We clean metro station halls under contract, at night and between peaks, with one attendant for each hall. We need an autonomous floor cleaning robot that sweeps and damp-mops in one pass among passengers.

1. Volume is 300 a year. Aim for EUR 8,000 each, ex works. The maker is a sheet-metal and assembly shop; all tooling together may cost EUR 60,000.
2. Sweep loose litter and dust at least 550 mm wide. Damp-mop at least 300 mm wide and 500 m² an hour. The floor must be dry to walk on within two minutes.
3. Carry 20 kg of water and dirt. Run 4 hours on a charge and 3 hours on one filling of water.
4. Charge at our existing docks within 4 hours: two contacts 56 mm apart, 106 mm above the floor, 10 A.
5. Pass a 900 mm aisle. At most 1,000 mm long, 750 wide and 900 high.
6. Travel at up to 0.8 m/s. Climb and hold on 8 degree ramps, and cross 10 mm sills, with full tanks.
7. Stop within 250 mm from full speed on a wet, level floor. Never drive over a stair or platform edge, forward or in reverse.
8. Dry mass at most 75 kg. People will lean on it, lift it and steer it by hand with 200 N.
9. One person must be able to push it away, even with a flat battery.
10. It works at 0 to 40 °C, in dust, splashes and mild detergent.
11. Station staff fill and empty it from above. They change worn cleaning parts without tools, with the machine standing on its wheels.

# The design

**What the halls ask of the drive**

I expect 86 kg dry, so 106 kg with 20 kg aboard. On 8 degrees that asks 106 × 9.81 × sin 8° = 145 N. Stopping at 2 m/s² asks 212 N. A wet floor gives a friction of about 0.4, so grip limits the drive before power does.

**Staying on the floor at a ramp's foot**

A steered drive wheel in the nose with a fixed rear axle is cheap, but its nose would swing about 800 mm from that axle. Two driven wheels amidships turn the machine within 493 mm of its middle, so I take those, with one caster in front and two behind.

At the foot of an 8 degree ramp the casters bridge the corner: 237 × 363 / 600 × tan 8° = 20 mm. Rigid drive wheels would hang in the air there. Each therefore rides on a profile rail with 22 mm of travel down and 4 up, under a coil spring. The spring is 160 mm free and 106 fitted; at 3.96 N/mm it gives 214 N. With about 46 N of wheel and carrier, each tyre presses with 260 N. Both give 520 × 0.4 = 208 N on a wet floor and about 310 N on a dry one.

The wheels are bought 190 mm hub motors with spring-applied brakes. The ramp asks 145 × 0.095 / 2 = 6.9 N m of each, against 10 rated and 18 peak. The tyre's middle lies 55 mm outside the rail's carriage and the spring 44 mm inside it, which together puts about 22 N m on it. A tie bar keeps the two 6 mm wheel brackets from splaying.

**Dry dirt first, then little water**

A scrubber with a squeegee would suck up wet dirt, which needs a separator and clogs a dry filter. I keep the two apart. Two side brushes bring litter in to a 75 × 340 sweeping roller ahead of the axle. It throws the litter up a ramp into a funnel, and a fan draws it into the bin. Behind the axle a wetted sponge roller wipes, and a wringer and tray take its dirty water back. At 0.5 m/s the 336 mm sponge wipes 605 m² an hour; 3 litres an hour is 5 ml per m².

The sweeping roller gets 1 N m at 900 rpm, or 27 N at the bristle tips. Gauge wheels limit the bristles' bend to 2.5 mm. The mop head weighs under 60 N, so even at a friction of 1 the sponge asks 60 × 0.0375 = 2.3 N m; it has 3.5. A side brush presses with 2.2 N and asks 0.3 N m of its 1 N m.

**Heads that float and lift**

Fixed heads would catch on sills and lose contact as they wear. Each head hangs on four parallel links 100 mm long, free to follow the floor 10 mm down and lifted 30 mm for travel. A linear actuator would need exact end positions. A crank of 20 mm throw turns half round between its dead centres, where a few degrees matter little. It asks 60 × 0.02 = 1.2 N m; the self-locking worm motor gives 4.5.

**A body within the tooling budget**

An injection mould for a shell over 800 mm long would take the whole tooling budget. The shell, tanks and bin are rotomoulded polyethylene, and the lid and skirt vacuum-formed ABS, all trimmed on a router. Slots in the deck take up the shell's scatter by 1.5 mm each way.

The rest suits the maker: laser-cut, folded sheet. The deck is 3 mm S235, powder coated, under a welded frame of 20 mm tube that carries shelf, rack and lid. The cleaning heads meet water and damp dirt and are stainless 304, with 1.5 mm walls and 4 mm side plates, welded and passivated. The electrics panel and battery holders are 2 mm aluminium. Link posts, pins and roller journals are turned.

The tail casters' beam is bolted through the deck into the frame's rear feet. In front, the deck steps down 30 mm, and a welded rib 3 mm thick along each edge carries the nose across that step.

**Seeing edges and people**

Braking at 208 / 106 = 1.96 m/s² takes 163 mm from 0.8 m/s; 50 ms of reaction adds 40. Drop sensors see the floor 680 mm ahead of the nose caster, 240 ahead of the tyres and, once the tail casters have swung round in reverse, 79 behind them. Until then the lead there is only 29 mm. At 0.3 m/s a stop in reverse would take 38 mm on the level and 91 down a wet ramp, so the safety controller must hold reverse to 0.1 m/s, which takes 8 and 13. Forward it must allow more than 0.3 m/s only while the computer, by its map of the ramps and its tilt, reports a level floor. In the model it still trips only above 0.3 m/s in reverse and 0.8 forward. A lidar field, tail sonars and contact edges feed a safety controller that trips the wheel drive and then cuts its power.

**Power, cables and hoses**

A bought 38.4 V, 30 Ah lithium iron phosphate pack holds 1,150 Wh and stands low on the deck. Motor cables enter the wheels through hollow axles, with slack for the suspension. Leads and hoses to the heads hang in loops. What runs forward inside the frame stays outside the battery's way up.

**Building and serving it**

The deck gets its brackets and wheels first, then the frame, then the tail casters. The heads are hung from below. Panel, battery, bin and tanks follow, then the lid frame. The shell is lowered over everything, the skirt slides on from behind, and the lid's skin is bonded on before the handles go in.

Under the lid, tanks and bin lift straight out, once the tanks' hoses and leads are unplugged. With the tanks out, its three plugs pulled and two screws undone, so does the battery. Behind two knurled nuts each, the rollers slide out to the right; the sweeping roller passes the tyre by about 8 mm and the shell's sill by about 3. For the mop's, the drain hose is uncoupled and the wringer drawn back first.

**Check against the brief**

1. Cost: not costed; the price against EUR 8,000 and all tooling against EUR 60,000 must be worked out before release. Rotomoulding, vacuum forming, folded sheet and bought hub motors serve it.
2. Sweeping 550 mm: to be tested. The brushes span 620 over their tips, but they are tilted, and at 550 the tips must splay 2.5 mm to touch. Mop width: met, 336 mm. Area: 605 m² an hour before overlap and turns, to be tested. Drying: to be tested.
3. Payload: 20 kg has its room and shelf; to be tested under load. Run time: 4.5 hours at an estimated 255 W, to be tested. Water: met, 10 / 3 = 3.3 hours.
4. Dock: met, contacts at 106 mm and 56 apart. Charging: 30 Ah at 10 A takes 3 hours plus the final taper, to be tested.
5. Size: met, 866 × 662 × 786 mm. It passes the aisle but needs a 990 mm circle to turn round.
6. Speed: met, 120 rpm would give 1.2 m/s. Ramp: climbing is met with the heads lifted, 208 N against 145 on a wet floor; holding asks 6.9 N m of each brake, to be tested. Over a crest the wheels meet their upper stops after 4 mm and the machine rocks; whether it stays steady there with full tanks has to be worked out and tried. Sill: met on a dry floor, missed on a wet one with full tanks. The tail casters then carry about 280 N and ask 280 × 0.93 = 260 N, against 208. The tyres need a tread that grips 0.55 when wet, which gives 520 × 0.55 = 286 N; its grip and wear have to be tested.
7. Stopping: 203 mm by calculation, to be tested. Down a wet ramp only 63 N is left for braking, so speed there must be held to 0.3 m/s, which takes 91 mm; to be tested. Edges: missed as drawn. The lead is least just after a change to reverse, 29 mm, and a stop from the 0.3 m/s still allowed takes 38. With both speed limits set as above, the sensors lead by more than the stop, on the level and down a wet ramp, and a stop from 0.1 m/s in reverse takes 13 mm at most; to be tested.
8. Mass: missed, about 86 kg. Steel deck and frame are the price of simple tooling. To shed 11 kg, deck, wheel brackets, frame and lid frame must be worked out anew in aluminium, at a higher price. Welded, it bears less than steel and has to be thicker, so whether the full 11 kg go is still to be shown. Hand loads: the handle tube sees about 51 MPa at its socket's mouth; the stress at its screw holes, 6 mm further in, is higher and has to be worked out; lid frame, bond and latch are to be tested. The deck's step is the tightest place, at an estimated 175 MPa of S235's 235 on a sill.
9. Pushing: a grip button frees the brakes, and a lever behind the rear door does so without power. Push force to be tested.
10. Environment: stainless heads, sealed hub and mop motors; to be tested.
11. Filling and emptying: met. Rollers: met. Side brushes and rubber flaps: missed, both are held by socket screws. The brushes need a fixing that opens by hand and leaves them their float; whether hands have room for it under the machine has to be tried. The rear flap lies out of reach between head and wheels, so the flaps must slide out to the right like the rollers, from rails that can be set in height; whether the rear one bends past the tyre has to be tried too.

**Open points**

The model that follows has none of these changes yet:

- Tread, speed limits, aluminium structure, brushes and flaps: hold up release.

design.py (build123d, millimetres) builds the pieces and their assembly, and ends with product, the parts list, where each made piece names the folder of its shop programs. Its other words: bodies: what moves as one, the first standing still; joins: how the copies of a body hold; joints: a tree, each at 0 in the pose drawn; stops: copies that meet at the end of a range; loops: pins that close a linkage; couples: gears, screws, belts and cables; rolls: how it runs on the floor; springs: their two ends; cables: drawn only; order: each copy with the way it comes from, and how far; show: about six seconds of the product at work; along: threaded on before the wire is fixed; carries: the load of its use; yearly: how many are made in a year; spec: the ratings, loads, sizes and flows of such a product; drives: what moves each axis; tools: tool points with their payload. Part 1 of 5:

FILE: design.py
"""Driverless sweeper-mop. x runs to the tail, y to the robot's right, z up; the origin is on the floor between the drive wheels."""
from functools import cache
from math import acos, asin, atan2, cos, degrees, hypot, pi, radians, sin, sqrt, tan

from build123d import *


SIDES = (-1, 1)  # left, right
CLEAR = {3: 3.4, 4: 4.5, 5: 5.5, 6: 6.6, 8: 9}  # clearance holes, ISO 273 medium
CLINCH_HOLE = {4: 5.4, 5: 6.4, 6: 8.7}  # for self-clinching nuts
PITCH = {3: 0.5, 4: 0.7, 5: 0.8, 6: 1, 8: 1.25, 10: 1.5}
EDGE_BREAK = 0.3  # on the cut edges of long pieces that a hand meets under the robot

# Shell
HALF, CORNER_R, WALL = 292, 80, 5
NOSE_X, NOSE_Z, NOSE_LEAN_R, NOSE_BOW_R = -395, 120, 3100, 3000
TAIL_X, RECESS_X, BAND_X = 420, 378, 397
LEDGE_Z, RECESS_Z, BAND_Z = 232, (262, 608), 632
TOP_Z, CONSOLE_Z, SLOPE_X, SLOPE_R, RIM_R = 763, 696, (236, 284), (32, 20), 12
CHIN_Z, SILL_Z, DECK_Z, CHIN_X, SILL_X, HEM_R = 145, 78, 175, (-238, -195), (-40, 25), 10
WHEEL_R, ARCH_R, FLARE_R, FLARE_X, FLARE_Y = 95, 102, (148, 124), 14, 312
RELIEF_ANGLE, RELIEF_R, RELIEF_W = 43, 120, 28  # a step in the arch, where shell and skirt meet
SCAN_Z, SCAN_H, SCAN_END_X, GROOVE_R, GROOVE_DEPTH = 250, 22, -250, 24, 8
LIGHT_Z, LIGHT_H, LIGHT_T, LIGHT_Y = 668, 13, 4, 267
HEM, HEM_NOTCH = 36, (44, 22)  # flange under the shell, and its notches for the rear drop sensors
SHELL_SCREWS = [(x, s * y, z) for x, y, z in ((-370, 100, CHIN_Z), (-280, 268, CHIN_Z), (232, 268, DECK_Z), (396, 160, DECK_Z)) for s in SIDES]
SHELL_SLIP = 1.5  # each way, in slots of the deck that point at its middle: they centre the shell and take its scatter
LIGHT_STUDS, LIGHT_STUD_D = (-195, -70, 70, 195), 6
CAMERA_Z, CAMERA_X, CAMERA_SIZE, CAMERA_HOLES, CAMERA_LEAD = 655, -338, (90, 25, 25), 22.5, (-36, 12)
LOOKOUT_X, LOOKOUT_TILT, LOOKOUT_UP, LOOKOUT_Y = -296, 40, 20, 70  # a second camera and two drop sensors, tilted from the plumb line
CAMERA_WINDOW, LOOKOUT_WINDOW = (679, 98, 80), (694, 20, 40)  # middle, width and height
SONAR_Z, TAIL_SONAR_Z, SONAR_Y, SONAR_D = 430, 114, (-170, -60, 60, 170), 18
LEAD_HOLE, SQUEEZE = 8, 0.5

# Rear door
DOOR_W, DOOR_H, DOOR_Z, DOOR_R, DOOR_GAP, DOOR_SWING = 316, 196, 493, 12, 2, 110
HINGE_Z, HINGE_H, HINGE_W, HINGE_OUT, HINGE_HOLES = 473, 75, 24, 5, (15, 25)
LOCK_Y, LOCK_Z, LOCK_D, LOCK_FLATS = 130, 503, 19, 16  # cam lock hole, 19 with flats
DOOR_FRAME, DOOR_FRAME_T, DOOR_STOP, HINGE_PLATE, HINGE_PLATE_EDGE = (28, 12), 4, 7, (60, 110), 5.5

# Lid and console
LID_T, LID_INSET, LID_NOSE_X, LID_TAIL_X, LID_R, LID_LAP = 3.8, 23, -304, 370, (66, 52), 11
LID_GAP, LID_SEAL = 2.5, (1.5, 9.5, 3.5)  # the skin floats over the shell's rim on soft foam: its edges from the lid's, and its free height
POD_Y, POD_X, POD_DRAFT, POD_R = 100, (242, 364), 15, 8
SCREEN_W, SCREEN_H, SCREEN_UP, SCREEN_BODY = 168, 108, 4, (154, 94, 20)
SCREEN_SEAL_T, SCREEN_LIFT = 2, 1.4  # its foam seal, free and squeezed
STOP_X, STOP_HOLE, STOP_D = 149, 22.3, 35  # IEC 60947-5-1 panel hole
SWITCH_AT, SWITCH_SIZE = (327, 190), (42, 62)
HANDLE_D, HANDLE_WALL, HANDLE_Y, HANDLE_Z, HANDLE_X, HANDLE_END_Y, HANDLE_R, GRIP_D = 20, 2, 182, 738, 306, 294, 22, 29
HANDLE_SCREW_X, HANDLE_WINDOW_X, HANDLE_WINDOW, HANDLE_HOLE = 234, 244, 30, 22  # the cover at a handle's root reaches up over its screw
SOCKET_X, SOCKET_D, SOCKET_PLAY, SOCKET_SCREW_HOLE = (182, 240), 30, 0.3, 9
LID_FRAME_X, LID_FRAME_Y, LID_FRAME_T, LID_FRAME_LIP, LID_CATCH_Z = (-248, 216), 208, 3, 30, 713
LID_AXIS, LID_SWING, NECK_Y, NECK_R, NECK_T = (-315, 750), 75, 90, (30, 46), 4
LID_BEAM_X, LID_BEAM_L = -240, 408
STAY_FOOT, STAY_HEAD, STAY_Y, STAY_EYE, STAY_STROKE = (-215, 495), (-195, 725), 215, 13.6, 150
LUG_X, LUG_Z, LUG_T, LUG_BOLTS_Z, LID_PLUG_Z, HINGE_SHIFT = -255, (640, 714), 6, (684, 704), 653, 5  # hinges and striker are set to the shell
LATCH_AXIS, LATCH_SCREW_Y, LATCH_SWING, HOOK, HOOK_SLOPE = (253, 698), 23, 25, 5, 60  # the pawl's axis lies under its hook
CATCH_X, CATCH_Y, BUFFER_Y, GUIDE_PLAY, STRIKER_BOLTS_Y = 254, 140, 120, 0.5, (-115, -25, 25, 115)

# Skirt and bumpers
SKIRT_Z, SKIRT_T, SKIRT_DRAFT, SKIRT_R, SKIRT_FLARE_X, SKIRT_HEM = 57, 2.6, 3, 8, (96, 130), 17
BUMPER_Z, BUMPER_H, BUMPER_OUT, BUMPER_END, BAR_Y = 149, 24, 14, (263, 232), 205
NOSE_BUMPER_END_X, NOSE_BUMPER_OUT, BUMPER_BLOCK = -246, 8, (30, 2.5, 5)  # its end blocks: length, and how far they stand out and up
RAIL_H, RAIL_T = 18, 3  # behind the nose bumper
HATCH_X, HATCH_Z = (74, 266), 88  # the way out for the mop, under the right side of the skirt
SKIRT_BRACKETS, SKIRT_SCREW_IN = [(x, s * HALF) for x in (200, 272) for s in SIDES] + [(TAIL_X, s * 100) for s in SIDES], 43

# Hub motors and side brushes
TYRE_W, RIM_RADIUS, COVER_SCREW_R, COVER_SCREWS, CAP_R, WHEEL_ANGLE = 50, 85, 76, 8, 28, 28
BRUSH_X, BRUSH_Y, BRUSH_R, BRUSH_HUB_R, BRUSH_Z = -312, 188, 122, 56, (80, 104)
BRUSH_TILT, BRUSH_FACE, BRUSH_FLOAT = 4, 157, (-10, 8)  # only the leading arc sweeps; motor face over the tips; play down and up
MOUNT_X, MOUNT_Y, MOUNT_W, MOUNT_SCREW = (-290, -266), 180, 56, (-276, 18)
AXLE_D, AXLE_FLATS, AXLE_L, AXLE_BORE, AXLE_SHANK, STACK_Z = 16, 14, 22, 9.5, 22, (20, 52)
DOG_D, DOG_FLATS, ROLLER_DOG, END_PLAY = 20, 16, 12, 1.5  # drive spigots, their length in a roller, and its play at each end
HUB_D, HUB_BORE, HUB_TAP, HUB_SCREW = 28, 19, 15, 8  # side brush couplings
SHAFT_D, SHAFT_FLAT = 8, 3  # motor shafts, flat at 7 across
WORM_HOLES = [(x, y) for x in (-12, 28) for y in (-14, 14)]  # face of a 5840 worm gearmotor

# Chassis
DECK_T, DECK_WAIST, DECK_STEP_X, DECK_WINGS_X, DECK_INSET = 3, 250, -215, (-256, 135), 10
RIB_X, RIB_H, RIB_END = (-310, -235, -160, -100), 16, 6  # across the deck's step: ends and level top, its height, and that of the ends
BRACKET_T, BRACKET_R, BRACKET_X, BRACKET_LOW, BRACKET_IN = 6, 10, 178, (38, 52, 84), 206
BRACKET_BOLTS_X, BRACKET_BOLT_Y = (-140, -40, 40, 140), 220
TIE_D, TIE_Z, TIE_TAP = 12, 48, 14
CASTER_X, CASTER_Y, CASTER_H, CASTER_R, CASTER_TRAIL, CASTER_HOLES = 338, 188, 100, 37.5, 25, (60, 48)
NOSE_CASTER_X, NOSE_HAT_Y, NOSE_BOLTS = -262, (42, 71), (18, 60)
WHEEL_TRAVEL, SLOT_PLAY = (-22, 4), 1  # each drive wheel rides on a spring of its own, down and up
GUIDE_X, GUIDE_Z, GUIDE_RAIL, GUIDE_PITCH = 36, 106, (15, 15, 100), 60  # profile rail, size 15 to ISO 12090
CARRIAGE_Z, CARRIAGE, CARRIAGE_H, CARRIAGE_HOLES = 112, (34, 61.4, 23.7), 28, 13
CARRIER_X, CARRIER_Z, CARRIER_IN = (-16, 10, 56), (60, 79, 133), 167
SPRING_AT, SPRING_WIRE, SPRING_D, SPRING_COILS, SPRING_FREE = (27, 184), 3.2, 29, 13.5, 160  # 214 N as fitted, 127 N right down
MANDREL_D, MANDREL_L, MANDREL_TAP = 20, 138, 18
BEAM_W, BEAM_Y, BEAM_LIP, KEY_NOTCH_D = 80, (228, 266), 30, 18
BEAM_BOLTS = [(CASTER_X + dx, s * 243) for dx in (-26, 6) for s in SIDES]
HUB_LEAD_Y, GROMMET_D, HOSE_GROMMET_D = 165, 14, 18
LIDAR_X, LIDAR_BASE, LIDAR_HOLES, LIDAR_FOOT_Y = -320, 40, 22, 78
DOCK_X, DOCK_HOLE_Y, DROP_D = -348, 20, 12
DROP_SENSORS = [(392, s * 234, DECK_Z - DECK_T) for s in SIDES]  # behind and outside the rear casters
DROP_AT, DROP_TILT, DROP_UP, DROP_SCREWS, DROP_WINDOW = (-240, 185), 36, 28, (-32, -14), 22  # two more look ahead of the tyres
BATTERY_X, BATTERY_SIZE, STRAP_W, STRAP_SCREW_Y, STRAP_FOOT = 99, (110, 350, 180), 40, 190, 202  # it lifts out through shelf and rack
BATTERY_SOCKETS = {"power": (0, 32), "enable": (26, 12), "gauge": (-26, 12)}  # place and width
BATTERY_SOCKET_H, BATTERY_WAY = 15, ((41, 180), 204)
PUMPS, PUMP_HOLES, VALVE, VALVE_HOLES = [(313, 60), (313, 120)], 44, (313, -10), 28
PUMP_PORTS, VALVE_PORTS = [(-26, s * 11, 58) for s in SIDES], [(s * 12, 0, 58) for s in SIDES]
DECK_LEADS = {"nose edge": (-346, 126, CHIN_Z), "tail edges": (286, 200, DECK_Z), "dock": (-275, 86, CHIN_Z), "tail sonars": (360, 173, DECK_Z)}

# Upper frame, tanks and bin
TUBE, TUBE_WALL, FRAME_Y, POSTS_X, FOOT_H = 20, 1.5, 235, (-190, 235), 10
FOOT_EDGE, FOOT_WAIST, FOOT_WAIST_X = 9, 3, (256, 282)  # a rear foot's rim round its bolts, and its step past a skirt nut
SHELF_Z, FRAME_TOP_Z, FRAME_NOSE_X, SHEET, PANEL_PILOT, VENT_D = 380, 710, -290, 2, 3.3, 4
TANK_X, TANK_Y, TANK_SIZE, TANK_R, TANK_WALL, SUMP = 117, 110, (190, 210, 290), 12, 3, (120, 140, 16)
MOUTH_D, MOUTH_Y, BAIL_D, BAIL_X, BAIL_H = 60, 54, 24, 67, 58  # a tank's mouth, and the centre line of its handle
HATCH_D, HATCH_Y, BRIDGE_Y, BRIDGE_X, BRIDGE_H = 120, 30, -52, 60, 46  # the waste tank's mouth passes a hand; its handle is screwed on
RACK_Z, RACK_Y, RACK_LIP, RACK_PLAY, BIN_KEY = 520, 240, 16, 2.5, 26
BIN_X, BIN_SIZE, BIN_WALL, BIN_MOUTH, BIN_MOUTH_R, BIN_LID_T, GASKET_T = -88, (176, 400, 270), 4, (126, 310), 20, 5, 3
BIN_SCREW_Y, BIN_HANDLE_Y, DUCT_D, DUCT_L, DUCT_WALL = 167, 144, 50, 35, 1.5
RISER_D, RISER_L, SPOUT_L, STANDPIPE_L = 55, 205, 80, 180
FILTER_R, FILTER_PLEATS, FILTER_BOSS, FILTER_SPIGOT = (30, 57), 48, 6, 10
FAN_AT, FAN_TURN, FAN_INLET, FAN_HOLE_R, PORT_SEAL, PORT_SEAL_T = (-88, -96), 240, 50, 54, (54, 72), 4.5
BIN_FEET = [(BIN_X + i * 60, j * 160) for i in SIDES for j in SIDES]

# Cleaning heads: sizes from the roller's axis, u to the tail and w up
SWEEP_X, MOP_X, ROLLER_R, HEAD_Y, PLATE_T = -128, 200, 37.5, 172, 4  # the rollers pass under the sill, clear of the tyre
CORE_R, ROLLER_END, PORT_R = (15, 19), 170, 39
HOOD, HOOD_T, HOOD_FLAT, HOOD_LOW, MOP_NOSE, PLATE_LAND, PLATE_W = 45, 1.5, 20, (-4, -20), -86, 6, (-26, 98)
CHUTE_U, CHUTE_W, CHUTE_Y, RAMP_R, RAMP_ANGLE = (31, 85), (60, 175), 34, 40, 55  # the funnel that the roller throws into
STUDS, STUD_D, DOOR_TOP = [(-40, 33), (49, -12)], 5, 43
MOTOR_W, MOTOR_HOLE_R, MOTOR_PILOT, EAR_R = 79, 19.5, 25, 34
MOTOR_SHIFT = (-2, 1)  # down to take the belt, up to tension it
GUARD_T, GUARD_SIZE, GUARD_W, GUARD_SCREW = 1.5, (62, 38), (-26, 0, 96), (41, -17)
BELT_Y, BELT_W, BELT_PITCH, TEETH = 191, 9, 5, (14, 28)  # HTD 265-5M
BEARING, HOUSING_D, HOUSING_PILOT, HOUSING_HOLE_R, BEARING_Y = (12, 28, 8), 52, 34, 22, 176  # bearing 6001
LINK_L, LINK_W, LINK_T, LINK_Y, LINK_EYE, LIFT = 100, 18, 4, 234, 11, 30
SINK = 10  # how far a head follows a hollow or its roller's wear
POSTS_Z, PIN_D, BUSH_FLANGE, POST_D = (90, 124), 8, 5.8, 14  # the links lie above the rollers' way out
CRANK_Z, CRANK_D, CRANK_T, CRANK_Y, LIFT_U, LIFT_FACE_Y, LIFT_SCREW = 218, 55, 12, -32, -14, -22, (17, 20)
YOKE_U, YOKE_FOOT, YOKE_Y, YOKE_T = (-30, 20), 18, -45, 3
HOUSING_FLANGE, HOUSING_LIP, PULLEY_HUB = 4, 2, 9
PIN_HEAD, LID_PIN_D, BUSH_D, BUSH_PRESS, SEAT_D, HOUSING_BORE = (3, 2.5), 6, 15, 0.08, 12.01, 27.98  # press fits: bush, 12 k5 and 28 N7
CLIP_GROOVE, GROOVE_W, PIN_END, PIN_PLAY = {6: 5, 8: 6}, 0.8, 2.4, 0.05  # pin diameter: groove of its DIN 6799 clip
WRINGER, WRINGER_D, WRINGER_AXLE, WRINGER_TAP, WRINGER_Y, WRINGER_TRAVEL = (-42, 6), 20, 8, 14, 169.6, 8
FORK_U, FORK_H, FORK_STUD_Y, FORK_STUD_L, HEAD_SLOT = -57, 16, 140, 45, 8.8  # the fork that carries the wringer
NIP_WIRE, NIP_D, NIP_COILS, NIP_FREE = 1.2, 11, 9, 41  # its two springs: 29 N each as fitted, 46 N pushed right back
TRAY_U, TRAY_W, TRAY_END = (-84, -ROLLER_R), (-25, -6), -169
PIPES, PIPE_D, PIPE_WALL, PIPE_OUT, PLUG_TAP = [(-58, 30), (-70, -16)], 10, 2.5, 14, 10  # spray and drain
SPRAY_HOLES, DRAIN_HOLES = (1.2, range(-152, 153, 38)), (4, range(80, 141, 15))  # diameter and places
DRAIN_END, STRAINER_D, STRAINER_L, ELBOW_LEG, COUPLING_L = 60, 14, 100, 19, 34
FLAP_H, FLAP_W, RAMP_FLAP, FLAP_SCREWS_Y, STRIP_H = 46, 6, 28.5, (-150, -50, 50, 150), 16  # at working depth both flaps clear the floor by 3
WORK_DEPTH, WEAR = 2.5, 4  # how far the gauge wheels let the bristles bend; they and the flaps are set up in slots as these wear
GAUGE_U, GAUGE_D, GAUGE_W, GAUGE_SHOULDER = 76, 40, 14, 2

# Electrics: y and z on the panel; width, height and depth
PANEL_Z, PANEL_SCREWS_Z, ROOF, ROOF_LIP = (394, 684), (420, 660), 57, 10
PANEL_LEADS = {"latch": (30, 530), "floats": (126, 649)}
RING_AT, RING_R, RING_WIRE = (310, 12, 600), 13, 2.5  # on the latch's release cord, within reach of the door
UNITS = {"Computer": (-160, 612, 120, 96, 45), "Logic converter": (175, 612, 64, 74, 32), "Wheel drive": (-155, 474, 130, 97, 31),
         "Breaker": (-45, 474, 36, 80, 50), "Charge socket": (10, 474, 40, 40, 42), "Contactor": (71, 474, 72, 80, 48),
         "Main converter": (162, 474, 100, 80, 39), "Brake lever": (-77, 474, 20, 60, 38)}
UNIT_EAR = 7
SAFETY_SOCKETS = [("latch", "brake lever", "status", "stop"), ("rear drop", "front drop", "lidar", "nose edge"),
                  ("drive", "battery", "tail edges", "tail sonars")]  # rows on the safety controller's front
SOCKETS = {  # side, place along it, and height over the panel (on the front: up)
    "Breaker": {"battery": ("front", 0, -29), "load": ("top", 11, 37), "charge": ("top", -11, 20)},
    "Contactor": {"in": ("top", -13, 37), "logic": ("top", 13, 17), "wheels": ("bottom", -13, 23), "converter": ("bottom", 13, 23),
                  **{label: ("front", 17 * (column - 1.5), 22 * (1 - row))
                     for row, labels in enumerate(SAFETY_SOCKETS) for column, label in enumerate(labels)}},
    "Brake lever": {"contacts": ("top", 7, 24)},
    "Charge socket": {"out": ("top", -12, 20), "dock": ("bottom", 12, 35)},
    "Main converter": {"in": ("bottom", -12, 23), "out": ("front", -37, -32)},
    "Logic converter": {"in": ("bottom", 20, 17), "out": ("top", 20, 21)},
    "Wheel drive": {"in": ("bottom", 45, 23), "left": ("bottom", -33, 23), "right": ("bottom", 15, 23), "bus": ("top", 45, 23),
                    "safety": ("front", 25, -20)},
    "Computer": {"in": ("top", -35, 21), "wheels": ("bottom", 50, 23), "board": ("right", 8, 38), "screen": ("left", 41, 21),
                 "floor camera": ("left", 27, 21), "camera": ("left", 12, 21), "sonars": ("left", -3, 21), "lidar": ("left", -18, 21),
                 "battery": ("left", -40, 35), "safety": ("bottom", 31, 23)}}
BOARD_AT, BOARD_SIZE, BOARD_R, BOARD_T, STANDOFF = (20, 610), (180, 110), 3, 1.6, 8
BOARD_HOLES = [(x, y) for x in (-85, 0, 85) for y in (-50, 50)]
PLUGS = {"fan": (-72, -39), "sweep": (-50, -39), "mop": (-28, -39), "left brush": (-10, -39), "right brush": (10, -39), "clean pump": (26, -39),
         "waste pump": (42, -39), "valve": (58, -39), "light": (74, -39), "supply": (78, 4),
         "sweep lift": (-64, 39), "mop lift": (-40, 39), "bus": (-14, 39), "floats": (56, 39)}  # on the board
BOWDEN_R, BOWDEN_Z, BOWDEN_CLIP = 50, 138, (90, (-70, -62), 126)  # the brakes' cables: least bend, height under the deck, and last clip
LID_LEAD_Y, LID_LEAD_Z = 66, 742
SLACK_X, SLACK_Y, SLACK_Z = -215, (46, 30), (604, 628)  # the loops in the lid's two leads, ahead of the bin

LID_Z, POD_ANGLE = TOP_Z + LID_GAP, degrees(atan2(TOP_Z - CONSOLE_Z, POD_X[1] - POD_X[0]))
UNDERSIDE = [(CHIN_X[0], CHIN_Z), (CHIN_X[1], SILL_Z), (SILL_X[0], SILL_Z), (SILL_X[1], DECK_Z)]
SLOPE = [(SLOPE_X[0], TOP_Z), (SLOPE_X[1], CONSOLE_Z)]
HEADS_X = (SWEEP_X, MOP_X)
PIVOT_U, PIVOT_Z = -sum(HEADS_X) / 2, [z + (LIFT - SINK) / 2 for z in POSTS_Z]
LINK_ANGLE, LINK_SWING = [degrees(asin(rise / 2 / LINK_L)) for rise in (LIFT - SINK, LIFT + SINK)]
LINK_RANGE = [LINK_ANGLE - LINK_SWING, LINK_ANGLE + LINK_SWING]
CRANK_E = (LIFT + SINK) / 2
CRANK_ANGLE = degrees(acos(1 - SINK / CRANK_E))  # from its bottom dead centre to where the roller touches the floor
CRANK_PIN_U, CRANK_PIN_Z = LIFT_U + CRANK_E * sin(radians(CRANK_ANGLE)), CRANK_Z - CRANK_E + SINK
TIE_L = 2 * (DECK_WAIST - BRACKET_T)
POST_U = PIVOT_U + LINK_L * cos(radians(LINK_ANGLE))
POSTS_W = [z - ROLLER_R for z in POSTS_Z]
PLATE_Y, UNDER_DECK, SHELF_TOP = HEAD_Y + PLATE_T, DECK_Z - DECK_T, SHELF_Z + SHEET
PANEL_X, BIN_Z, HINGE_Y = POSTS_X[1] + TUBE / 2, SHELF_TOP + GASKET_T, -(DOOR_W + DOOR_GAP) / 2
HINGE_GRIP, STAY_GRIP, LINK_GRIP = 2 * NECK_T + 0.6, STAY_EYE + DECK_T + 0.4, DECK_WAIST - LINK_Y + 0.3
POST_SHOULDER, POST_GROOVE, BUSH_L = LINK_Y - BUSH_FLANGE - 0.2 - PLATE_Y, LINK_Y + LINK_T + 0.3 - PLATE_Y, LINK_T + 0.2
HOUSING_FLOOR, IDLE_STUB_L, DOOR_Y = BEARING_Y + BEARING[2] - PLATE_Y, BEARING[2] + 1, PLATE_Y + PLATE_T
HUB_Z = BRUSH_Z[1] + BRUSH_FLOAT[1]
HUB_L, DOG_L = BRUSH_FACE - 7 - HUB_Z, HUB_Z - BRUSH_Z[0] - BRUSH_FLOAT[0]
GUIDE_Y, SPRING_Z = DECK_WAIST - BRACKET_T, CARRIER_Z[0] + BRACKET_T
CARRIER_Y, SPRING_L, NIP_L = GUIDE_Y - CARRIAGE_H, UNDER_DECK - SPRING_Z, FORK_U - MOP_NOSE - HOOD_T
AXLE_SEAT, LUG_Y, GAUGE_AT = CARRIER_Y - DECK_WAIST, NECK_Y + 1.5 * NECK_T + 0.3, (GAUGE_U, GAUGE_D / 2 + WORK_DEPTH - ROLLER_R)
POST_L, POST_HOLES = FRAME_TOP_Z - TUBE - DECK_Z - FOOT_H, [z - DECK_Z - FOOT_H for z in PANEL_SCREWS_Z]
TOP_RAIL_L, MID_RAIL_L, CROSS_L = POSTS_X[1] + TUBE / 2 - FRAME_NOSE_X, POSTS_X[1] - POSTS_X[0] - TUBE, 2 * FRAME_Y - TUBE
DUCT_U, DUCT_BORE = sum(CHUTE_U) / 2, DUCT_D - 2 * DUCT_WALL
DUCT_X = SWEEP_X + DUCT_U
BIN_PORTS = [(RISER_D, (DUCT_X - BIN_X, 0)), (RISER_D, (FAN_AT[0] - BIN_X, FAN_AT[1]))]
BIN_TOP = BIN_SIZE[2] + GASKET_T - 1  # the inserts stand proud, and stop the lid where it squeezes its seal by a third
FILTER_H = BIN_TOP - STANDPIPE_L
RAMP_WAY, RAMP_OUT = [Vector(cos(radians(a)), 0, sin(radians(a))) for a in (RAMP_ANGLE, RAMP_ANGLE - 90)]
PULLEY_W = BELT_W + 4
DRIVE_STUB_L = BELT_Y - 2 + PULLEY_W + PULLEY_HUB - BEARING_Y
STUB_BACK = ROLLER_END - ROLLER_DOG - BEARING_Y
IDLE_BACK, DRIVE_FLATS_L = STUB_BACK - PLATE_T, ROLLER_DOG + END_PLAY + 0.5
X, Y, Z = Vector(1, 0, 0), Vector(0, 1, 0), Vector(0, 0, 1)
FROM_LEFT = Plane.XZ  # sketches on it read (x, z)
FROM_TAIL = Plane.YZ  # sketches on it read (y, z)
STANDING = (Align.CENTER, Align.CENTER, Align.MIN)
HANGING = (Align.CENTER, Align.CENTER, Align.MAX)


# Drawing aids

def rounded(points, radii, shift=0.0, closed=False):
    """Lines and arcs through the points with rounded corners, shifted to the left of their direction."""
    pts = [Vector(*p) for p in points]
    legs = [(b - a).normalized() for a, b in zip(pts, pts[1:] + pts[:1])]
    left = [Vector(-d.Y, d.X) for d in legs]
    corners = range(len(pts)) if closed else range(1, len(pts) - 1)
    radii = radii if isinstance(radii, (list, tuple)) else [radii] * len(corners)
    runs = [] if closed else [[pts[0] + left[0] * shift]]
    for k, radius in zip(corners, radii):
        turn = atan2(legs[k - 1].cross(legs[k]).Z, legs[k - 1].dot(legs[k]))
        middle = (left[k - 1] + left[k]).normalized()
        corner, way = pts[k] + middle * (shift / cos(turn / 2)), 1 if turn > 0 else -1
        r = radius - way * shift if radius else 0
        reach = r * tan(abs(turn) / 2)
        runs.append([corner - legs[k - 1] * reach, corner + middle * (way * r * (1 / cos(turn / 2) - 1)), corner + legs[k] * reach] if r > 0 else [corner])
    runs.append(runs[0][:1] if closed else [pts[-1] + left[-2] * shift])
    edges = []
    for run, following in zip(runs, runs[1:]):
        if len(run) == 3:
            edges.append(Edge.make_three_point_arc(*run))
        if (following[0] - run[-1]).length > 1e-6:
            edges.append(Edge.make_line(run[-1], following[0]))
    return edges


def face_of(edges):
    face = Face(Wire(edges))
    return face if face.normal_at().Z > 0 else -face


def outline(points, radii=0, shift=0.0):
    """A face inside the points; if they run anticlockwise, shift shrinks it."""
    return face_of(rounded(points, radii, shift, closed=True))


def mirrored(half):
    """An outline from its half at negative y."""
    return [*half, *[(x, -y) for x, y in reversed(half)]]


def bent(points, t, r=None):
    """The section of a bent sheet: one face runs through the points, the metal lies to their left, r is the inside radius."""
    lefts = [(b[0] - a[0]) * (c[1] - b[1]) > (b[1] - a[1]) * (c[0] - b[0]) for a, b, c in zip(points, points[1:], points[2:])]
    radii = [(r or t) + t * left for left in lefts]
    one, other = rounded(points, radii), rounded(points, radii, t)
    return face_of([*one, *other, Edge.make_line(one[0] @ 0, other[0] @ 0), Edge.make_line(one[-1] @ 1, other[-1] @ 1)])


def turned(profile, radii=0):
    """A solid of revolution about z from its half section (radius, z)."""
    with BuildPart() as piece:
        with BuildSketch(Plane.XZ):
            add(outline(profile, radii))
        revolve(axis=Axis.Z)
    return piece.part


def at(origin, z_dir=Z, x_dir=None):
    """A place whose z points along z_dir."""
    z_dir = Vector(z_dir)
    return Plane(Vector(origin), x_dir=x_dir or (Y.cross(z_dir) if abs(z_dir.Y) < 0.9 else X), z_dir=z_dir).location


def drill(d, spots, way=Z, depth=12):
    """Holes in the piece being built, reaching depth to both sides of each spot."""
    with Locations(*[at(spot, way) for spot in spots]):
        Hole(d / 2, depth)


def ring(radius, count, start=0):
    return [(radius * cos(radians(start + 360 * k / count)), radius * sin(radians(start + 360 * k / count))) for k in range(count)]


def flatted(d, flats):
    """A round with two flats that face x."""
    with BuildSketch() as section:
        Circle(d / 2)
        Rectangle(flats, d, mode=Mode.INTERSECT)
    return section.sketch


def nose_x(z):
    return NOSE_X + (z - NOSE_Z) ** 2 / (2 * NOSE_LEAN_R)


def on_nose(y, z):
    """The place on the shell's front whose z points out of it."""
    back = NOSE_BOW_R - sqrt(NOSE_BOW_R ** 2 - y ** 2)
    return Plane((nose_x(z) + back, y, z), z_dir=(-1, y / (NOSE_BOW_R - back), (z - NOSE_Z) / NOSE_LEAN_R))


def nose_line(x, inset=0.0, half=HALF, corner=CORNER_R):
    """The bowed front and its two corners in plan, from right to left."""
    hub = Vector(x + NOSE_BOW_R, 0)
    centres = [Vector(hub.X - sqrt((NOSE_BOW_R - corner) ** 2 - (half - corner) ** 2), s * (half - corner)) for s in (1, -1)]
    r, ways = corner - inset, [(c - hub).normalized() for c in centres]
    right, left = [[c + w * r, c + (w + Y * s).normalized() * r, c + Y * s * r] for c, w, s in zip(centres, ways, (1, -1))]
    return [Edge.make_three_point_arc(*right[::-1]), Edge.make_three_point_arc(right[0], (x + inset, 0), left[0]), Edge.make_three_point_arc(*left)]


def nose_path(z, end_x, out=0.0):
    """A level line round the nose, from end_x on the right side to end_x on the left."""
    front = nose_line(nose_x(z), -out)
    return Pos(0, 0, z) * Wire([Edge.make_line((end_x, HALF + out), front[0] @ 0), *front, Edge.make_line(front[-1] @ 1, (end_x, -HALF - out))])


def tail_line(x, inset=0.0, half=HALF, corner=CORNER_R):
    """The flat tail and its two corners in plan, from left to right."""
    return rounded(mirrored([(x - corner, -half), (x, -half)]), corner, inset)


def plan(nose, tail, inset=0.0, half=HALF, corners=(CORNER_R, CORNER_R)):
    front, back = nose_line(nose, inset, half, corners[0]), tail_line(tail, inset, half, corners[1])
    return face_of([*front, Edge.make_line(front[-1] @ 1, back[0] @ 0), *back, Edge.make_line(back[-1] @ 1, front[0] @ 0)])


def swept(path, section):
    """A strip along a level path; the section reads (to the right of the path, up)."""
    with BuildPart() as strip:
        with BuildSketch(Plane(path @ 0, x_dir=(path % 0).cross(Z), z_dir=-(path % 0))):
            add(section)
        sweep(path=path)
    return strip.part


# Shell, lid, skirt and door

def hull(inset):
    """Upright walls: a nose that leans back, flat sides, and a tail with ledge, recess and band."""
    low, high = -WHEEL_R, TOP_Z + 30
    lean = lambda z: inset * (hypot(1, (z - NOSE_Z) / NOSE_LEAN_R) - 1)
    bands = [[Pos(0, 0, z) * Wire(nose_line(nose_x(z) + lean(z), inset)) for z in (low + (high - low) * k / 4 for k in range(5))]]
    spine = [(TAIL_X, low), (TAIL_X, LEDGE_Z), (RECESS_X, RECESS_Z[0]), (RECESS_X, RECESS_Z[1]), (BAND_X, BAND_Z), (BAND_X, high)]
    for edge in rounded(spine, [18, 20, 18, 18], inset):
        steps = (0, 1) if edge.geom_type == GeomType.LINE else (0, 0.25, 0.5, 0.75, 1)
        corner = lambda t: CORNER_R - inset * (1 - (edge % t).Y) / 2  # keeps the wall even where a ledge turns the corner
        bands.append([Pos(0, 0, (edge @ t).Y) * Wire(tail_line((edge @ t).X + inset, inset, corner=corner(t))) for t in steps])
    walls = [face for band in bands for face in Shell.make_loft(band).faces()]
    for s in SIDES:
        rim = [e for f in walls for e in f.edges() if all(abs((e @ t).Y - s * (HALF - inset)) < 1e-4 for t in (0, 1))]
        ends = [[p for e in rim for p in (e @ 0, e @ 1) if abs(p.Z - z) < 1e-4] for z in (low, high)]
        walls.append(Face(Wire([*rim, *[Edge.make_line(*pair) for pair in ends]])))
    for z in (low, high):
        walls.append(Face(Wire([e for f in walls for e in f.edges() if all(abs((e @ t).Z - z) < 1e-4 for t in (0, 1))])))
    return Solid(Shell(walls))


def side_view(inset):
    """The shell from the side: chin, sill and deck below; console, slope and top above."""
    front, back = NOSE_X - 50, TAIL_X + 50
    points = [(front, CHIN_Z), *UNDERSIDE, (back, DECK_Z), (back, CONSOLE_Z), *SLOPE[::-1], (front, TOP_Z)]
    return outline(points, [0, 22, 60, 25, 25, 0, 0, SLOPE_R[1], SLOPE_R[0], 0], inset)


def rims(part, low, high):
    """The edges where the shell's top or bottom, between two heights, meets its upright walls."""
    boxes = [(f, f.bounding_box()) for f in part.faces() if f.geom_type in (GeomType.PLANE, GeomType.CYLINDER)]
    edges = [e for f, box in boxes if box.size.Y > 2 * HALF - 20 and box.min.Z > low - 1 and box.max.Z < high + 1 for e in f.edges()]
    return [e for e in edges if sum(e.is_same(other) for other in edges) == 1]


def scan_groove(inset):
    """The round-ended hollow in which the scanner slot lies."""
    path = nose_path(SCAN_Z, SCAN_END_X - SCAN_H / 2, GROOVE_R - GROOVE_DEPTH)
    with BuildPart() as groove:
        with BuildSketch(Plane(path @ 0, x_dir=Y, z_dir=path % 0)):
            Circle(GROOVE_R + inset)
        sweep(path=path)
        for s, end in ((1, path @ 0), (-1, path @ 1)):
            add(Plane(end, x_dir=Y * s, z_dir=X) * Solid.make_sphere(GROOVE_R + inset, angle1=0))
    return groove.part


@cache
def shell_body(inset=0.0):
    """The closed moulding; with inset, the room inside it."""
    with BuildPart() as body:
        add(hull(inset))
        with BuildSketch(Plane.XY.offset(WHEEL_R)):  # wheel flares
            line = rounded(mirrored([(0, -FLARE_Y), (FLARE_R[1], -FLARE_Y), (FLARE_R[0] + 12, 10 - HALF)]), [16, 0, 0, 16], inset)
            add(Pos(FLARE_X, 0) * face_of([*line, Edge.make_line(line[-1] @ 1, line[0] @ 0)]))
        revolve(axis=Axis((FLARE_X, 0, WHEEL_R), Y))
        fillet([e for e in body.edges().filter_by(GeomType.CIRCLE) if abs(abs((e @ 0.5).Y) - HALF + inset) < 1e-4], 34 + inset)
        with BuildSketch(FROM_LEFT):
            add(side_view(inset))
        extrude(amount=TAIL_X, both=True, mode=Mode.INTERSECT)
        fillet(rims(body.part, CONSOLE_Z - inset, TOP_Z), RIM_R - inset)
        fillet(rims(body.part, SILL_Z, DECK_Z + inset), HEM_R - inset)
        add(scan_groove(inset), mode=Mode.SUBTRACT)
    return body.part


def lid_plan(inset=0.0):
    return plan(LID_NOSE_X, LID_TAIL_X, inset, HALF - LID_INSET, LID_R)


def arch():
    """The wheel opening, from the side."""
    return outline([(-ARCH_R, 0), (ARCH_R, 0), (ARCH_R, WHEEL_R + ARCH_R), (-ARCH_R, WHEEL_R + ARCH_R)], [0, 0, ARCH_R, ARCH_R])


def oblong(middle, width, height, radius):
    """A rectangle with round corners about a point."""
    return outline([(middle[0] + i * width / 2, middle[1] + j * height / 2) for i, j in ((-1, -1), (1, -1), (1, 1), (-1, 1))], radius)


def arch_relief(higher=0):
    """The router's cutter leaves its corners round"""
    return Pos(0, WHEEL_R) * Rot(0, 0, RELIEF_ANGLE) * oblong((ARCH_R, higher / 2), 2 * (RELIEF_R - ARCH_R), RELIEF_W + higher, 7.5)


def skirt_relief():
    return arch_relief(RELIEF_W / 2)


def doorway():
    return oblong((0, DOOR_Z), DOOR_W + 2 * DOOR_GAP, DOOR_H + 2 * DOOR_GAP, DOOR_R + DOOR_GAP)


def sensor_windows():
    """One for both cameras, and one for each drop sensor beside them.."""
    return [oblong((y, z), width, height, 8) for y, (z, width, height) in ((0, CAMERA_WINDOW), *[(s * LOOKOUT_Y, LOOKOUT_WINDOW) for s in SIDES])]


def door_frame_screws():
    """Two through the hinge and two beside the lock, as (y, z)."""
    return [(s * (-HINGE_Y + HINGE_HOLES[0]), z + k * HINGE_HOLES[1]) for s, z in ((-1, HINGE_Z), (1, LOCK_Z)) for k in SIDES]


def hem_notches():
    """They let the shell down past the rear drop sensors.."""
    corner, (length, width) = Vector(TAIL_X - CORNER_R, HALF - CORNER_R), HEM_NOTCH
    way = Vector(DROP_SENSORS[1][:2]) - corner
    notch = oblong((way.length + (width - length) / 2, 0), length, width, 10)
    return [Pos(corner.X, s * corner.Y) * Rot(0, 0, s * degrees(atan2(way.Y, way.X))) * notch for s in SIDES]


def shell_holes():
    """Drilled holes: diameter, place on the outside, and the way in."""
    return [*[(6, spot, Z) for spot in SHELL_SCREWS], *[(CLEAR[4], (RECESS_X, y, z), -X) for y, z in door_frame_screws()],
            *[(LIGHT_STUD_D, (BAND_X, y, LIGHT_Z), -X) for y in LIGHT_STUDS], (LEAD_HOLE, (BAND_X, 0, LIGHT_Z), -X),
            *[(SONAR_D, on_nose(y, SONAR_Z).origin, -on_nose(y, SONAR_Z).z_dir) for y in SONAR_Y]]


def make_shell():
    with BuildPart() as shell:
        add(shell_body())
        add(shell_body(WALL), mode=Mode.SUBTRACT)
        with BuildSketch(Plane.XY.offset(CONSOLE_Z - 2 * WALL)):  # opening under the lid
            add(lid_plan(LID_LAP))
        extrude(amount=100, mode=Mode.SUBTRACT)
        with BuildSketch():  # opening for the chassis
            add([plan(NOSE_X, TAIL_X, HEM), *hem_notches()])
        extrude(amount=DECK_Z + 2 * WALL, mode=Mode.SUBTRACT)
        with BuildSketch(FROM_LEFT):  # wheel arches and scanner slot
            add([arch(), arch_relief()])
            with Locations((SCAN_END_X - 100, SCAN_Z)):
                SlotOverall(200, SCAN_H)
        extrude(amount=TAIL_X, both=True, mode=Mode.SUBTRACT)
        for x, opening in ((RECESS_X, doorway()), (nose_x(CAMERA_WINDOW[0]), sensor_windows())):
            with BuildSketch(FROM_TAIL.offset(x)):
                add(opening)
            extrude(amount=3 * WALL, both=True, mode=Mode.SUBTRACT)
        add([at(Vector(spot) - way, way) * Solid.make_cylinder(d / 2, WALL + 2) for d, spot, way in shell_holes()], mode=Mode.SUBTRACT)
    return shell.part


def screen_plane(lift=0.0):
    """The lid's sloped face at the middle of the screen; x runs down the slope."""
    down = Vector(cos(radians(POD_ANGLE)), 0, -sin(radians(POD_ANGLE)))
    return Plane(Vector(sum(POD_X) / 2, 0, (TOP_Z + CONSOLE_Z) / 2) - down * SCREEN_UP, x_dir=down, z_dir=down.cross(Y)).offset(LID_GAP + LID_T + lift)


@cache
def lid_body(lift=0.0):
    """The lid's form, lifted so far off the shell's rim."""
    low, front, back, rise = CONSOLE_Z - 20, LID_NOSE_X - 20, LID_TAIL_X + 20, 80
    with BuildPart() as pod:  # the wedge that carries the screen
        with BuildSketch(FROM_LEFT):
            add(outline([(SLOPE_X[0] - 40, low + 10), (POD_X[1] + 10 / tan(radians(POD_ANGLE)), low + 10), (POD_X[0], TOP_Z), (SLOPE_X[0] - 40, TOP_Z)],
                        [0, 0, 25, 0], -lift))
        extrude(amount=HALF, both=True)
        with BuildSketch(FROM_TAIL):
            lean = rise * tan(radians(POD_DRAFT))
            add(outline([(-POD_Y - lean, TOP_Z - rise), (POD_Y + lean, TOP_Z - rise), (POD_Y - lean, TOP_Z + rise), (lean - POD_Y, TOP_Z + rise)], 0, -lift))
        extrude(amount=TAIL_X, mode=Mode.INTERSECT)
        fillet([e for e in pod.edges() if abs(e.center().Y) > POD_Y / 2 and e.center().Z > CONSOLE_Z and abs((e @ 0 - e @ 1).X) > 1], POD_R + lift)
    with BuildPart() as body:
        with BuildSketch(FROM_LEFT):
            add(outline([(front, low), (back, low), (back, CONSOLE_Z), (SLOPE_X[1], CONSOLE_Z), (SLOPE_X[0], TOP_Z), (front, TOP_Z)],
                        [0, 0, 0, SLOPE_R[1], SLOPE_R[0], 0], -lift))
        extrude(amount=HALF, both=True)
        add(pod.part)
    return body.part


def lid_windows():
    """Openings routed from above: for the switch, and over the handles' screws."""
    return [oblong(SWITCH_AT, SWITCH_SIZE[0] - 6, SWITCH_SIZE[1] - 6, 4),
            *[oblong((HANDLE_WINDOW_X, s * HANDLE_Y), HANDLE_WINDOW, HANDLE_WINDOW, 3.5) for s in SIDES]]


def screen_window():
    return oblong((0, 0), SCREEN_BODY[1] + 1, SCREEN_BODY[0] + 1, 5)


def make_lid():
    with BuildPart() as lid:
        add(lid_body(LID_GAP + LID_T))
        add(lid_body(LID_GAP), mode=Mode.SUBTRACT)
        with BuildSketch(Plane.XY.offset(CONSOLE_Z - 5)):
            add(lid_plan())
            add(lid_windows(), mode=Mode.SUBTRACT)
        extrude(amount=100, mode=Mode.INTERSECT)
        with BuildSketch(screen_plane()):
            add(screen_window())
        extrude(amount=2 * LID_T, both=True, mode=Mode.SUBTRACT)
        drill(STOP_HOLE, [(STOP_X, 0, LID_Z)])
        drill(HANDLE_HOLE, [(sum(SLOPE_X) / 2, s * HANDLE_Y, HANDLE_Z) for s in SIDES], X, 30)
    return lid.part


def skirt_inset(z):
    """How far the skirt's outside lies within the shell's plan."""
    return 1 + (DECK_Z - z) * tan(radians(SKIRT_DRAFT))


@cache
def skirt_body(inset=0.0, top=DECK_Z, front=30):
    """The formed tray, solid; with inset, the room inside it."""
    points = mirrored([(front, -FLARE_Y - 1), (SKIRT_FLARE_X[0], -FLARE_Y - 1), (SKIRT_FLARE_X[1], -HALF), (TAIL_X, -HALF)])
    with BuildPart() as body:
        for z in (SKIRT_Z + inset, top):
            with BuildSketch(Plane.XY.offset(z)):
                add(outline(points, [24, 24, 20, CORNER_R, CORNER_R, 20, 24, 24], skirt_inset(z) + inset))
        loft(ruled=True)
        fillet(body.faces().sort_by(Axis.Z)[0].edges(), SKIRT_R - inset)
    return body.part


def skirt_opening():
    return outline(mirrored([(0, -HALF), (TAIL_X, -HALF)]), [0, CORNER_R, CORNER_R, 0], SKIRT_HEM)


def hatch():
    return oblong((sum(HATCH_X) / 2, HATCH_Z / 2), HATCH_X[1] - HATCH_X[0], HATCH_Z, 12)


def skirt_holes():
    """Where the bumpers' leads go in: the place on the outside, and the way in."""
    inset = skirt_inset(BUMPER_Z)
    return [*[((CASTER_X - 15, s * (HALF - inset), BUMPER_Z), Y * -s) for s in SIDES],
            *[((TAIL_X - inset, s * (BAR_Y - 15), BUMPER_Z), -X) for s in SIDES]]


def tail_sonar_places():
    """On the skirt's drafted wall, under the bumper."""
    return [Plane((TAIL_X - skirt_inset(TAIL_SONAR_Z), y, TAIL_SONAR_Z), z_dir=X.rotate(Axis.Y, SKIRT_DRAFT)) for y in SONAR_Y]

def make_skirt():
    with BuildPart() as skirt:
        add(skirt_body())
        add(skirt_body(SKIRT_T, DECK_Z + 5), mode=Mode.SUBTRACT)
        with BuildSketch():
            add(skirt_opening())
        extrude(amount=SKIRT_Z + SKIRT_R, mode=Mode.SUBTRACT)
        with BuildSketch(FROM_LEFT):
            add([arch(), skirt_relief()])
        extrude(amount=TAIL_X, both=True, mode=Mode.SUBTRACT)
        with BuildSketch(FROM_LEFT):
            add(hatch())
        extrude(amount=-TAIL_X, mode=Mode.SUBTRACT)
        for spot, way in skirt_holes():
            drill(LEAD_HOLE, [spot], way)
        for place in tail_sonar_places():
            drill(SONAR_D, [place.origin], place.z_dir)
    return skirt.part


def make_skirt_bracket():
    """Bonded into the skirt and screwed up into the deck."""
    inside = lambda z: -skirt_inset(UNDER_DECK + z) - SKIRT_T - 0.2
    with BuildPart() as bracket:
        with BuildSketch(FROM_LEFT):
            add(bent([(inside(-45), -45), (inside(0), 0), (-SKIRT_SCREW_IN - 9, 0)], DECK_T))
        extrude(amount=18, both=True)
        drill(CLEAR[5], [(-SKIRT_SCREW_IN, 0, 0)])
    return bracket.part


def make_door():
    with BuildPart() as door:  # x across, y up
        with BuildSketch():
            RectangleRounded(DOOR_W, DOOR_H, DOOR_R)
            with Locations((LOCK_Y, LOCK_Z - DOOR_Z)):
                add(flatted(LOCK_D + 0.3, LOCK_FLATS + 0.3), mode=Mode.SUBTRACT)
        extrude(amount=WALL)
        drill(CLEAR[4], [(HINGE_Y + HINGE_HOLES[0], HINGE_Z - DOOR_Z + k * HINGE_HOLES[1]) for k in SIDES])
    return door.part


def make_door_frame():
    """Behind the doorway: the door's stop, the lock's striker and the fixed leaf's nut plate.."""
    with BuildPart() as frame:
        with BuildSketch():
            RectangleRounded(DOOR_W + 2 * DOOR_FRAME[0], DOOR_H + 2 * DOOR_FRAME[1], DOOR_R)
            RectangleRounded(DOOR_W - 2 * DOOR_STOP, DOOR_H - 2 * DOOR_STOP, DOOR_R, mode=Mode.SUBTRACT)
        extrude(amount=DOOR_FRAME_T)
        drill(4, [(y, z - DOOR_Z) for y, z in door_frame_screws()])
    return frame.part


def make_hinge_plate():
    """Behind the door: it takes the hinge's screws and spreads their load.."""
    with BuildPart() as plate:
        with BuildSketch():
            add(oblong((HINGE_PLATE[0] / 2 - HINGE_PLATE_EDGE, 0), *HINGE_PLATE, 6))
        extrude(amount=DOOR_FRAME_T)
        drill(4, [(0, k * HINGE_HOLES[1]) for k in SIDES])
    return plate.part


# Lid frame, hinges and handles

def make_lid_frame():
    """A folded tray bonded under the lid."""
    (front, back), side, t = LID_FRAME_X, LID_FRAME_Y, LID_FRAME_T
    lips, hem, (ear, ear_z) = (front + 6, back - 14), LID_Z - LID_FRAME_LIP, STAY_HEAD
    low = ear_z - 9
    with BuildPart() as frame:
        with BuildSketch(FROM_LEFT):
            add(bent([(front, LID_Z - t), (back - t, LID_Z - t), (back - t, LID_CATCH_Z)], t))
        extrude(amount=side - 2 * t, both=True)
        with BuildSketch(FROM_TAIL.offset(lips[0])):
            add(bent([(side, low - 1), (side, LID_Z), (-side, LID_Z), (-side, low - 1)], t))
        extrude(amount=lips[1] - lips[0])
        with BuildSketch(FROM_LEFT):
            add(outline([(lips[0], low - 2), (lips[1], low - 2), (lips[1], hem), (ear + 18, hem), (ear + 8, low), (ear - 8, low), (ear - 18, hem),
                         (lips[0], hem)], [0, 0, 0, 6, 8, 8, 6, 0]))
        extrude(amount=side, both=True, mode=Mode.SUBTRACT)
        with BuildSketch(Plane.XY.offset(LID_Z)):
            add([oblong((x, s * y), length, width, 20) for x, y, length, width in ((-105, 98, 200, 164), (98, 104, 166, 152)) for s in SIDES])
            with Locations((STOP_X, 0)):
                Circle(22)
        extrude(amount=-t, mode=Mode.SUBTRACT)
        with BuildSketch(FROM_TAIL.offset(back)):
            with Locations(*[(y, HANDLE_Z) for y in STRIKER_BOLTS_Y]):
                SlotCenterToCenter(2 * HINGE_SHIFT, CLEAR[6], rotation=90)
        extrude(amount=-t, mode=Mode.SUBTRACT)
        drill(SOCKET_D + 0.3, [(back, s * HANDLE_Y, HANDLE_Z) for s in SIDES], X, 5)
        drill(GROMMET_D, [(back, s * LID_LEAD_Y, LID_LEAD_Z) for s in SIDES], X, 5)
        drill(LID_PIN_D + 0.2, [(ear, s * side, ear_z) for s in SIDES], Y)
    return frame.part


def make_striker():
    """Lies on the buffers, between the guides and under the latch. It is set in the lid frame's slots, so that the skin floats on its seal.."""
    back, top = LID_FRAME_X[1], HANDLE_Z + 11
    with BuildPart() as striker:
        with BuildSketch(FROM_LEFT):
            add(bent([(back, top), (back, LID_CATCH_Z), (CATCH_X, LID_CATCH_Z)], LID_FRAME_T))
        extrude(amount=CATCH_Y, both=True)
        with BuildSketch(FROM_TAIL.offset(back)):  # clear of the grommets
            add([oblong((s * LID_LEAD_Y, top), 36, 2 * (top - LID_CATCH_Z - 13), 8) for s in SIDES])
        extrude(amount=LID_FRAME_T, mode=Mode.SUBTRACT)
        drill(CLINCH_HOLE[6], [(back, y, HANDLE_Z) for y in STRIKER_BOLTS_Y], X, 5)
    return striker.part


def make_swan_neck():
    """The lid's hinge arm, which swings round the shell's rim.."""
    (inner, outer), top, end, start = NECK_R, LID_Z - LID_FRAME_T - 2 - LID_AXIS[1], LID_BEAM_X - LID_AXIS[0], -80
    with BuildPart() as neck:
        with BuildSketch():
            Circle(outer)
            add(outline([(inner, -26), (end, top - TUBE + 4), (end, top), (inner + 2, top)]))
            Circle(inner, mode=Mode.SUBTRACT)
            add(outline([(0, 0), (2 * outer * cos(radians(start)), 2 * outer * sin(radians(start))), (3 * outer, 0), (3 * outer, top), (inner + 2, top)]),
                mode=Mode.INTERSECT)
            with Locations(Rot(0, 0, start)):
                SlotCenterPoint((outer / 2 - 4, 0), (0, 0), 15)
        extrude(amount=NECK_T)
        drill(LID_PIN_D + 0.2, [(0, 0)])
    return neck.part


def make_hinge_post():
    """Bolted to its lug through a slot, it reaches over the frame's front member to the lid's axis. Unbolted, the lid comes off whole.."""
    x, over = LUG_X - LID_AXIS[0], FRAME_TOP_Z + HINGE_SHIFT + 1 - LID_AXIS[1]
    low, high = [z + s * HINGE_SHIFT - LID_AXIS[1] for z, s in zip(LUG_BOLTS_Z, SIDES)]
    with BuildPart() as post:
        with BuildSketch():
            add(outline([(-7, 7), (-7, over + 14), (7, over), (x - 12, over), (x - 12, low - 9), (x + 12, low - 9), (x + 12, over + 20), (7, over + 20), (7, 7)],
                        [7, 10, 10, 3, 4, 4, 16, 6, 7]))
            with Locations((x, (low + high) / 2)):
                SlotCenterToCenter(high - low, CLEAR[6], rotation=90, mode=Mode.SUBTRACT)
        extrude(amount=NECK_T)
        drill(LID_PIN_D + 0.2, [(0, 0)])
    return post.part


def make_hinge_lug():
    """Welded behind the frame's front member."""
    (low, high), front = LUG_Z, FRAME_NOSE_X + TUBE - LUG_X
    with BuildPart() as lug:
        with BuildSketch():
            add(outline([(front, low), (13, low), (13, high), (front, high)], [8, 8, 4, 4]))
        extrude(amount=LUG_T)
        drill(6, [(0, z) for z in LUG_BOLTS_Z])
        drill(GROMMET_D, [(0, LID_PLUG_Z)])
    return lug.part


def make_lid_guide():
    """Stands on the rear member beside the striker, leads it in, and takes the side force of steering."""
    with BuildPart() as guide:
        with BuildSketch():
            add(outline([(0, 0), (20, 0), (14, 18), (6, 18), (0, 8)], [0, 0, 3, 2, 4]))
        extrude(amount=NECK_T / 2, both=True)
    return guide.part


def make_stay_lug():
    """Welded to the inside of a front post.."""
    top = POSTS_X[0] + TUBE / 2 - 2 - STAY_FOOT[0]
    with BuildPart() as lug:
        with BuildSketch():
            add(outline([(-11, -11), (11, -11), (17, top), (-17, top)], [10, 10, 3, 3]))
        extrude(amount=DECK_T)
        drill(LID_PIN_D + 0.2, [(0, 0)])
    return lug.part


def pin_end(d, z):
    """The half section of a pin's tip from its clip groove at z."""
    r, groove, tip = (d - PIN_PLAY) / 2, CLIP_GROOVE[d] / 2, z + GROOVE_W + PIN_END
    return [(r, z), (groove, z), (groove, z + GROOVE_W), (r, z + GROOVE_W), (r, tip - 0.6), (r - 0.6, tip), (0, tip)]


def clevis_pin(d, grip):
    with BuildPart() as pin:
        add(turned([(0, -PIN_HEAD[1]), ((d + PIN_HEAD[0]) / 2, -PIN_HEAD[1]), ((d + PIN_HEAD[0]) / 2, 0), ((d - PIN_PLAY) / 2, 0), *pin_end(d, grip)]))
    return pin.part


def make_hinge_pin():
    return clevis_pin(LID_PIN_D, HINGE_GRIP)


def make_stay_pin():
    return clevis_pin(LID_PIN_D, STAY_GRIP)


def make_link_pin():
    return clevis_pin(PIN_D, LINK_GRIP)


def make_handle_socket():
    """The screw's head passes its wall, and draws the handle down onto the tapped side.."""
    with BuildPart() as socket:
        Cylinder(SOCKET_D / 2, SOCKET_X[1] - SOCKET_X[0], align=STANDING)
        Hole((HANDLE_D + SOCKET_PLAY) / 2)
        chamfer(socket.edges().filter_by(GeomType.CIRCLE).group_by(Axis.Z)[-1], 0.8)
        screw = HANDLE_SCREW_X - SOCKET_X[0]
        drill(SOCKET_SCREW_HOLE, [(0, SOCKET_D / 2, screw)], Y, SOCKET_D / 2)
        drill(5, [(0, -SOCKET_D / 2, screw)], Y, SOCKET_D / 2)
    return socket.part


def make_socket_hanger():
    """Ties a socket's inner end into the corner of the lid frame."""
    out, top, rim = LID_FRAME_Y - LID_FRAME_T - HANDLE_Y, LID_Z - LID_FRAME_T - HANDLE_Z, SOCKET_D / 2 + 5
    with BuildPart() as hanger:
        with BuildSketch():
            add(outline([(-rim, -rim), (out, -rim), (out, top - 4), (out - 4, top), (-rim, top)], [10, 10, 0, 0, 0]))
        extrude(amount=LID_FRAME_T / 2, both=True)
        drill(SOCKET_D + 0.3, [(0, 0)])
    return hanger.part


def handle_path(start):
    """The right handle's centre line from x = start; the origin is where its two straights meet."""
    return Wire(rounded([(start - HANDLE_X, 0), (0, 0), (0, HANDLE_END_Y - HANDLE_Y)], HANDLE_R))


def annulus(outer, inner):
    return Face(Wire.make_circle(outer / 2), [Wire.make_circle(inner / 2)])


def make_handle():
    with BuildPart() as handle:
        add(swept(handle_path(SOCKET_X[0]), annulus(HANDLE_D, HANDLE_D - 2 * HANDLE_WALL)))
        drill(CLEAR[5], [(HANDLE_SCREW_X - HANDLE_X, 0, 0)], depth=HANDLE_D)
    return handle.part


def make_grip():
    with BuildPart() as grip:
        add(swept(handle_path(HANDLE_X - HANDLE_R - 1), annulus(GRIP_D, HANDLE_D - SQUEEZE)))
    return grip.part


# Chassis

def brush_places():
    """On the tilted axes, level with the bristles' tips; x points inward."""
    return [Pos(BRUSH_X, s * BRUSH_Y, BRUSH_R * sin(radians(BRUSH_TILT))) * Rot(0, -BRUSH_TILT, -90 * s) for s in SIDES]


def brush_motor_places():
    """Face down on their mounts, their cans pointing inward."""
    return [place * at((0, 0, BRUSH_FACE), -Z, X) for place in brush_places()]


def drop_bracket_places():
    return [at((DROP_AT[0], s * DROP_AT[1], CHIN_Z), Z, Y * s) for s in SIDES]


def drop_seat():
    """On a drop bracket, the place of its sensor; z points at the floor."""
    return Rot(0, -DROP_TILT, 0) * at((DROP_UP, 0, 0), -Z)


def lookout_seat(y=0):
    """On the lookout bracket, the place of a camera or sensor; z points at the floor ahead."""
    return Pos(LOOKOUT_X, y, FRAME_TOP_Z) * Rot(0, LOOKOUT_TILT, 0) * at((-LOOKOUT_UP, 0, 0), -Z, Y)


def nose_bolts():
    return [(NOSE_CASTER_X + i * NOSE_BOLTS[0], j * NOSE_BOLTS[1]) for i in SIDES for j in SIDES]


def mount_screws():
    """Those of the brush mounts, then those of the drop brackets."""
    return ([(MOUNT_SCREW[0], s * MOUNT_Y + k * MOUNT_SCREW[1]) for s in SIDES for k in SIDES]
            + [(DROP_AT[0], s * (DROP_AT[1] + y)) for s in SIDES for y in DROP_SCREWS])


def skirt_bracket_places():
    return [at((x, y, UNDER_DECK), Z, X if x == TAIL_X else Y * (y / HALF)) for x, y in SKIRT_BRACKETS]


def spots(places, points):
    """Where points of a piece lie, for each of its places."""
    return [(place * Pos(*point)).position for place in places for point in points]


def deck_nuts(d):
    """The places of the deck's clinch nuts of one size: first those on top, then those underneath."""
    pumps = [(x + s * reach, y) for (x, y), reach in zip([*PUMPS, VALVE], (PUMP_HOLES, PUMP_HOLES, VALVE_HOLES)) for s in SIDES]
    lifts = [(x + LIFT_U + s * LIFT_SCREW[0], LIFT_SCREW[1]) for x in HEADS_X for s in SIDES]
    above = {4: [], 5: [(p.X, p.Y, DECK_Z) for p in spots(skirt_bracket_places(), [(-SKIRT_SCREW_IN, 0)])],
             6: [(x, y, CHIN_Z) for x, y in nose_bolts()]}
    front = {4: [(LIDAR_X, s * LIDAR_FOOT_Y) for s in SIDES] + mount_screws(), 5: [], 6: []}
    back = {4: pumps, 5: [], 6: lifts + [(BATTERY_X, s * STRAP_SCREW_Y) for s in SIDES]}
    below = [(x, y, UNDER_DECK) for x, y in back[d]] + [(x, y, CHIN_Z - DECK_T) for x, y in front[d]]
    return [at(p) for p in above[d]] + [at(p, -Z) for p in below]


def hose_holes():
    """Over the mop's two elbows."""
    return [(MOP_X + u, s * (y + PIPE_OUT + 2), DECK_Z) for (u, w), s, y in zip(PIPES, SIDES, (PLATE_Y, DOOR_Y))]
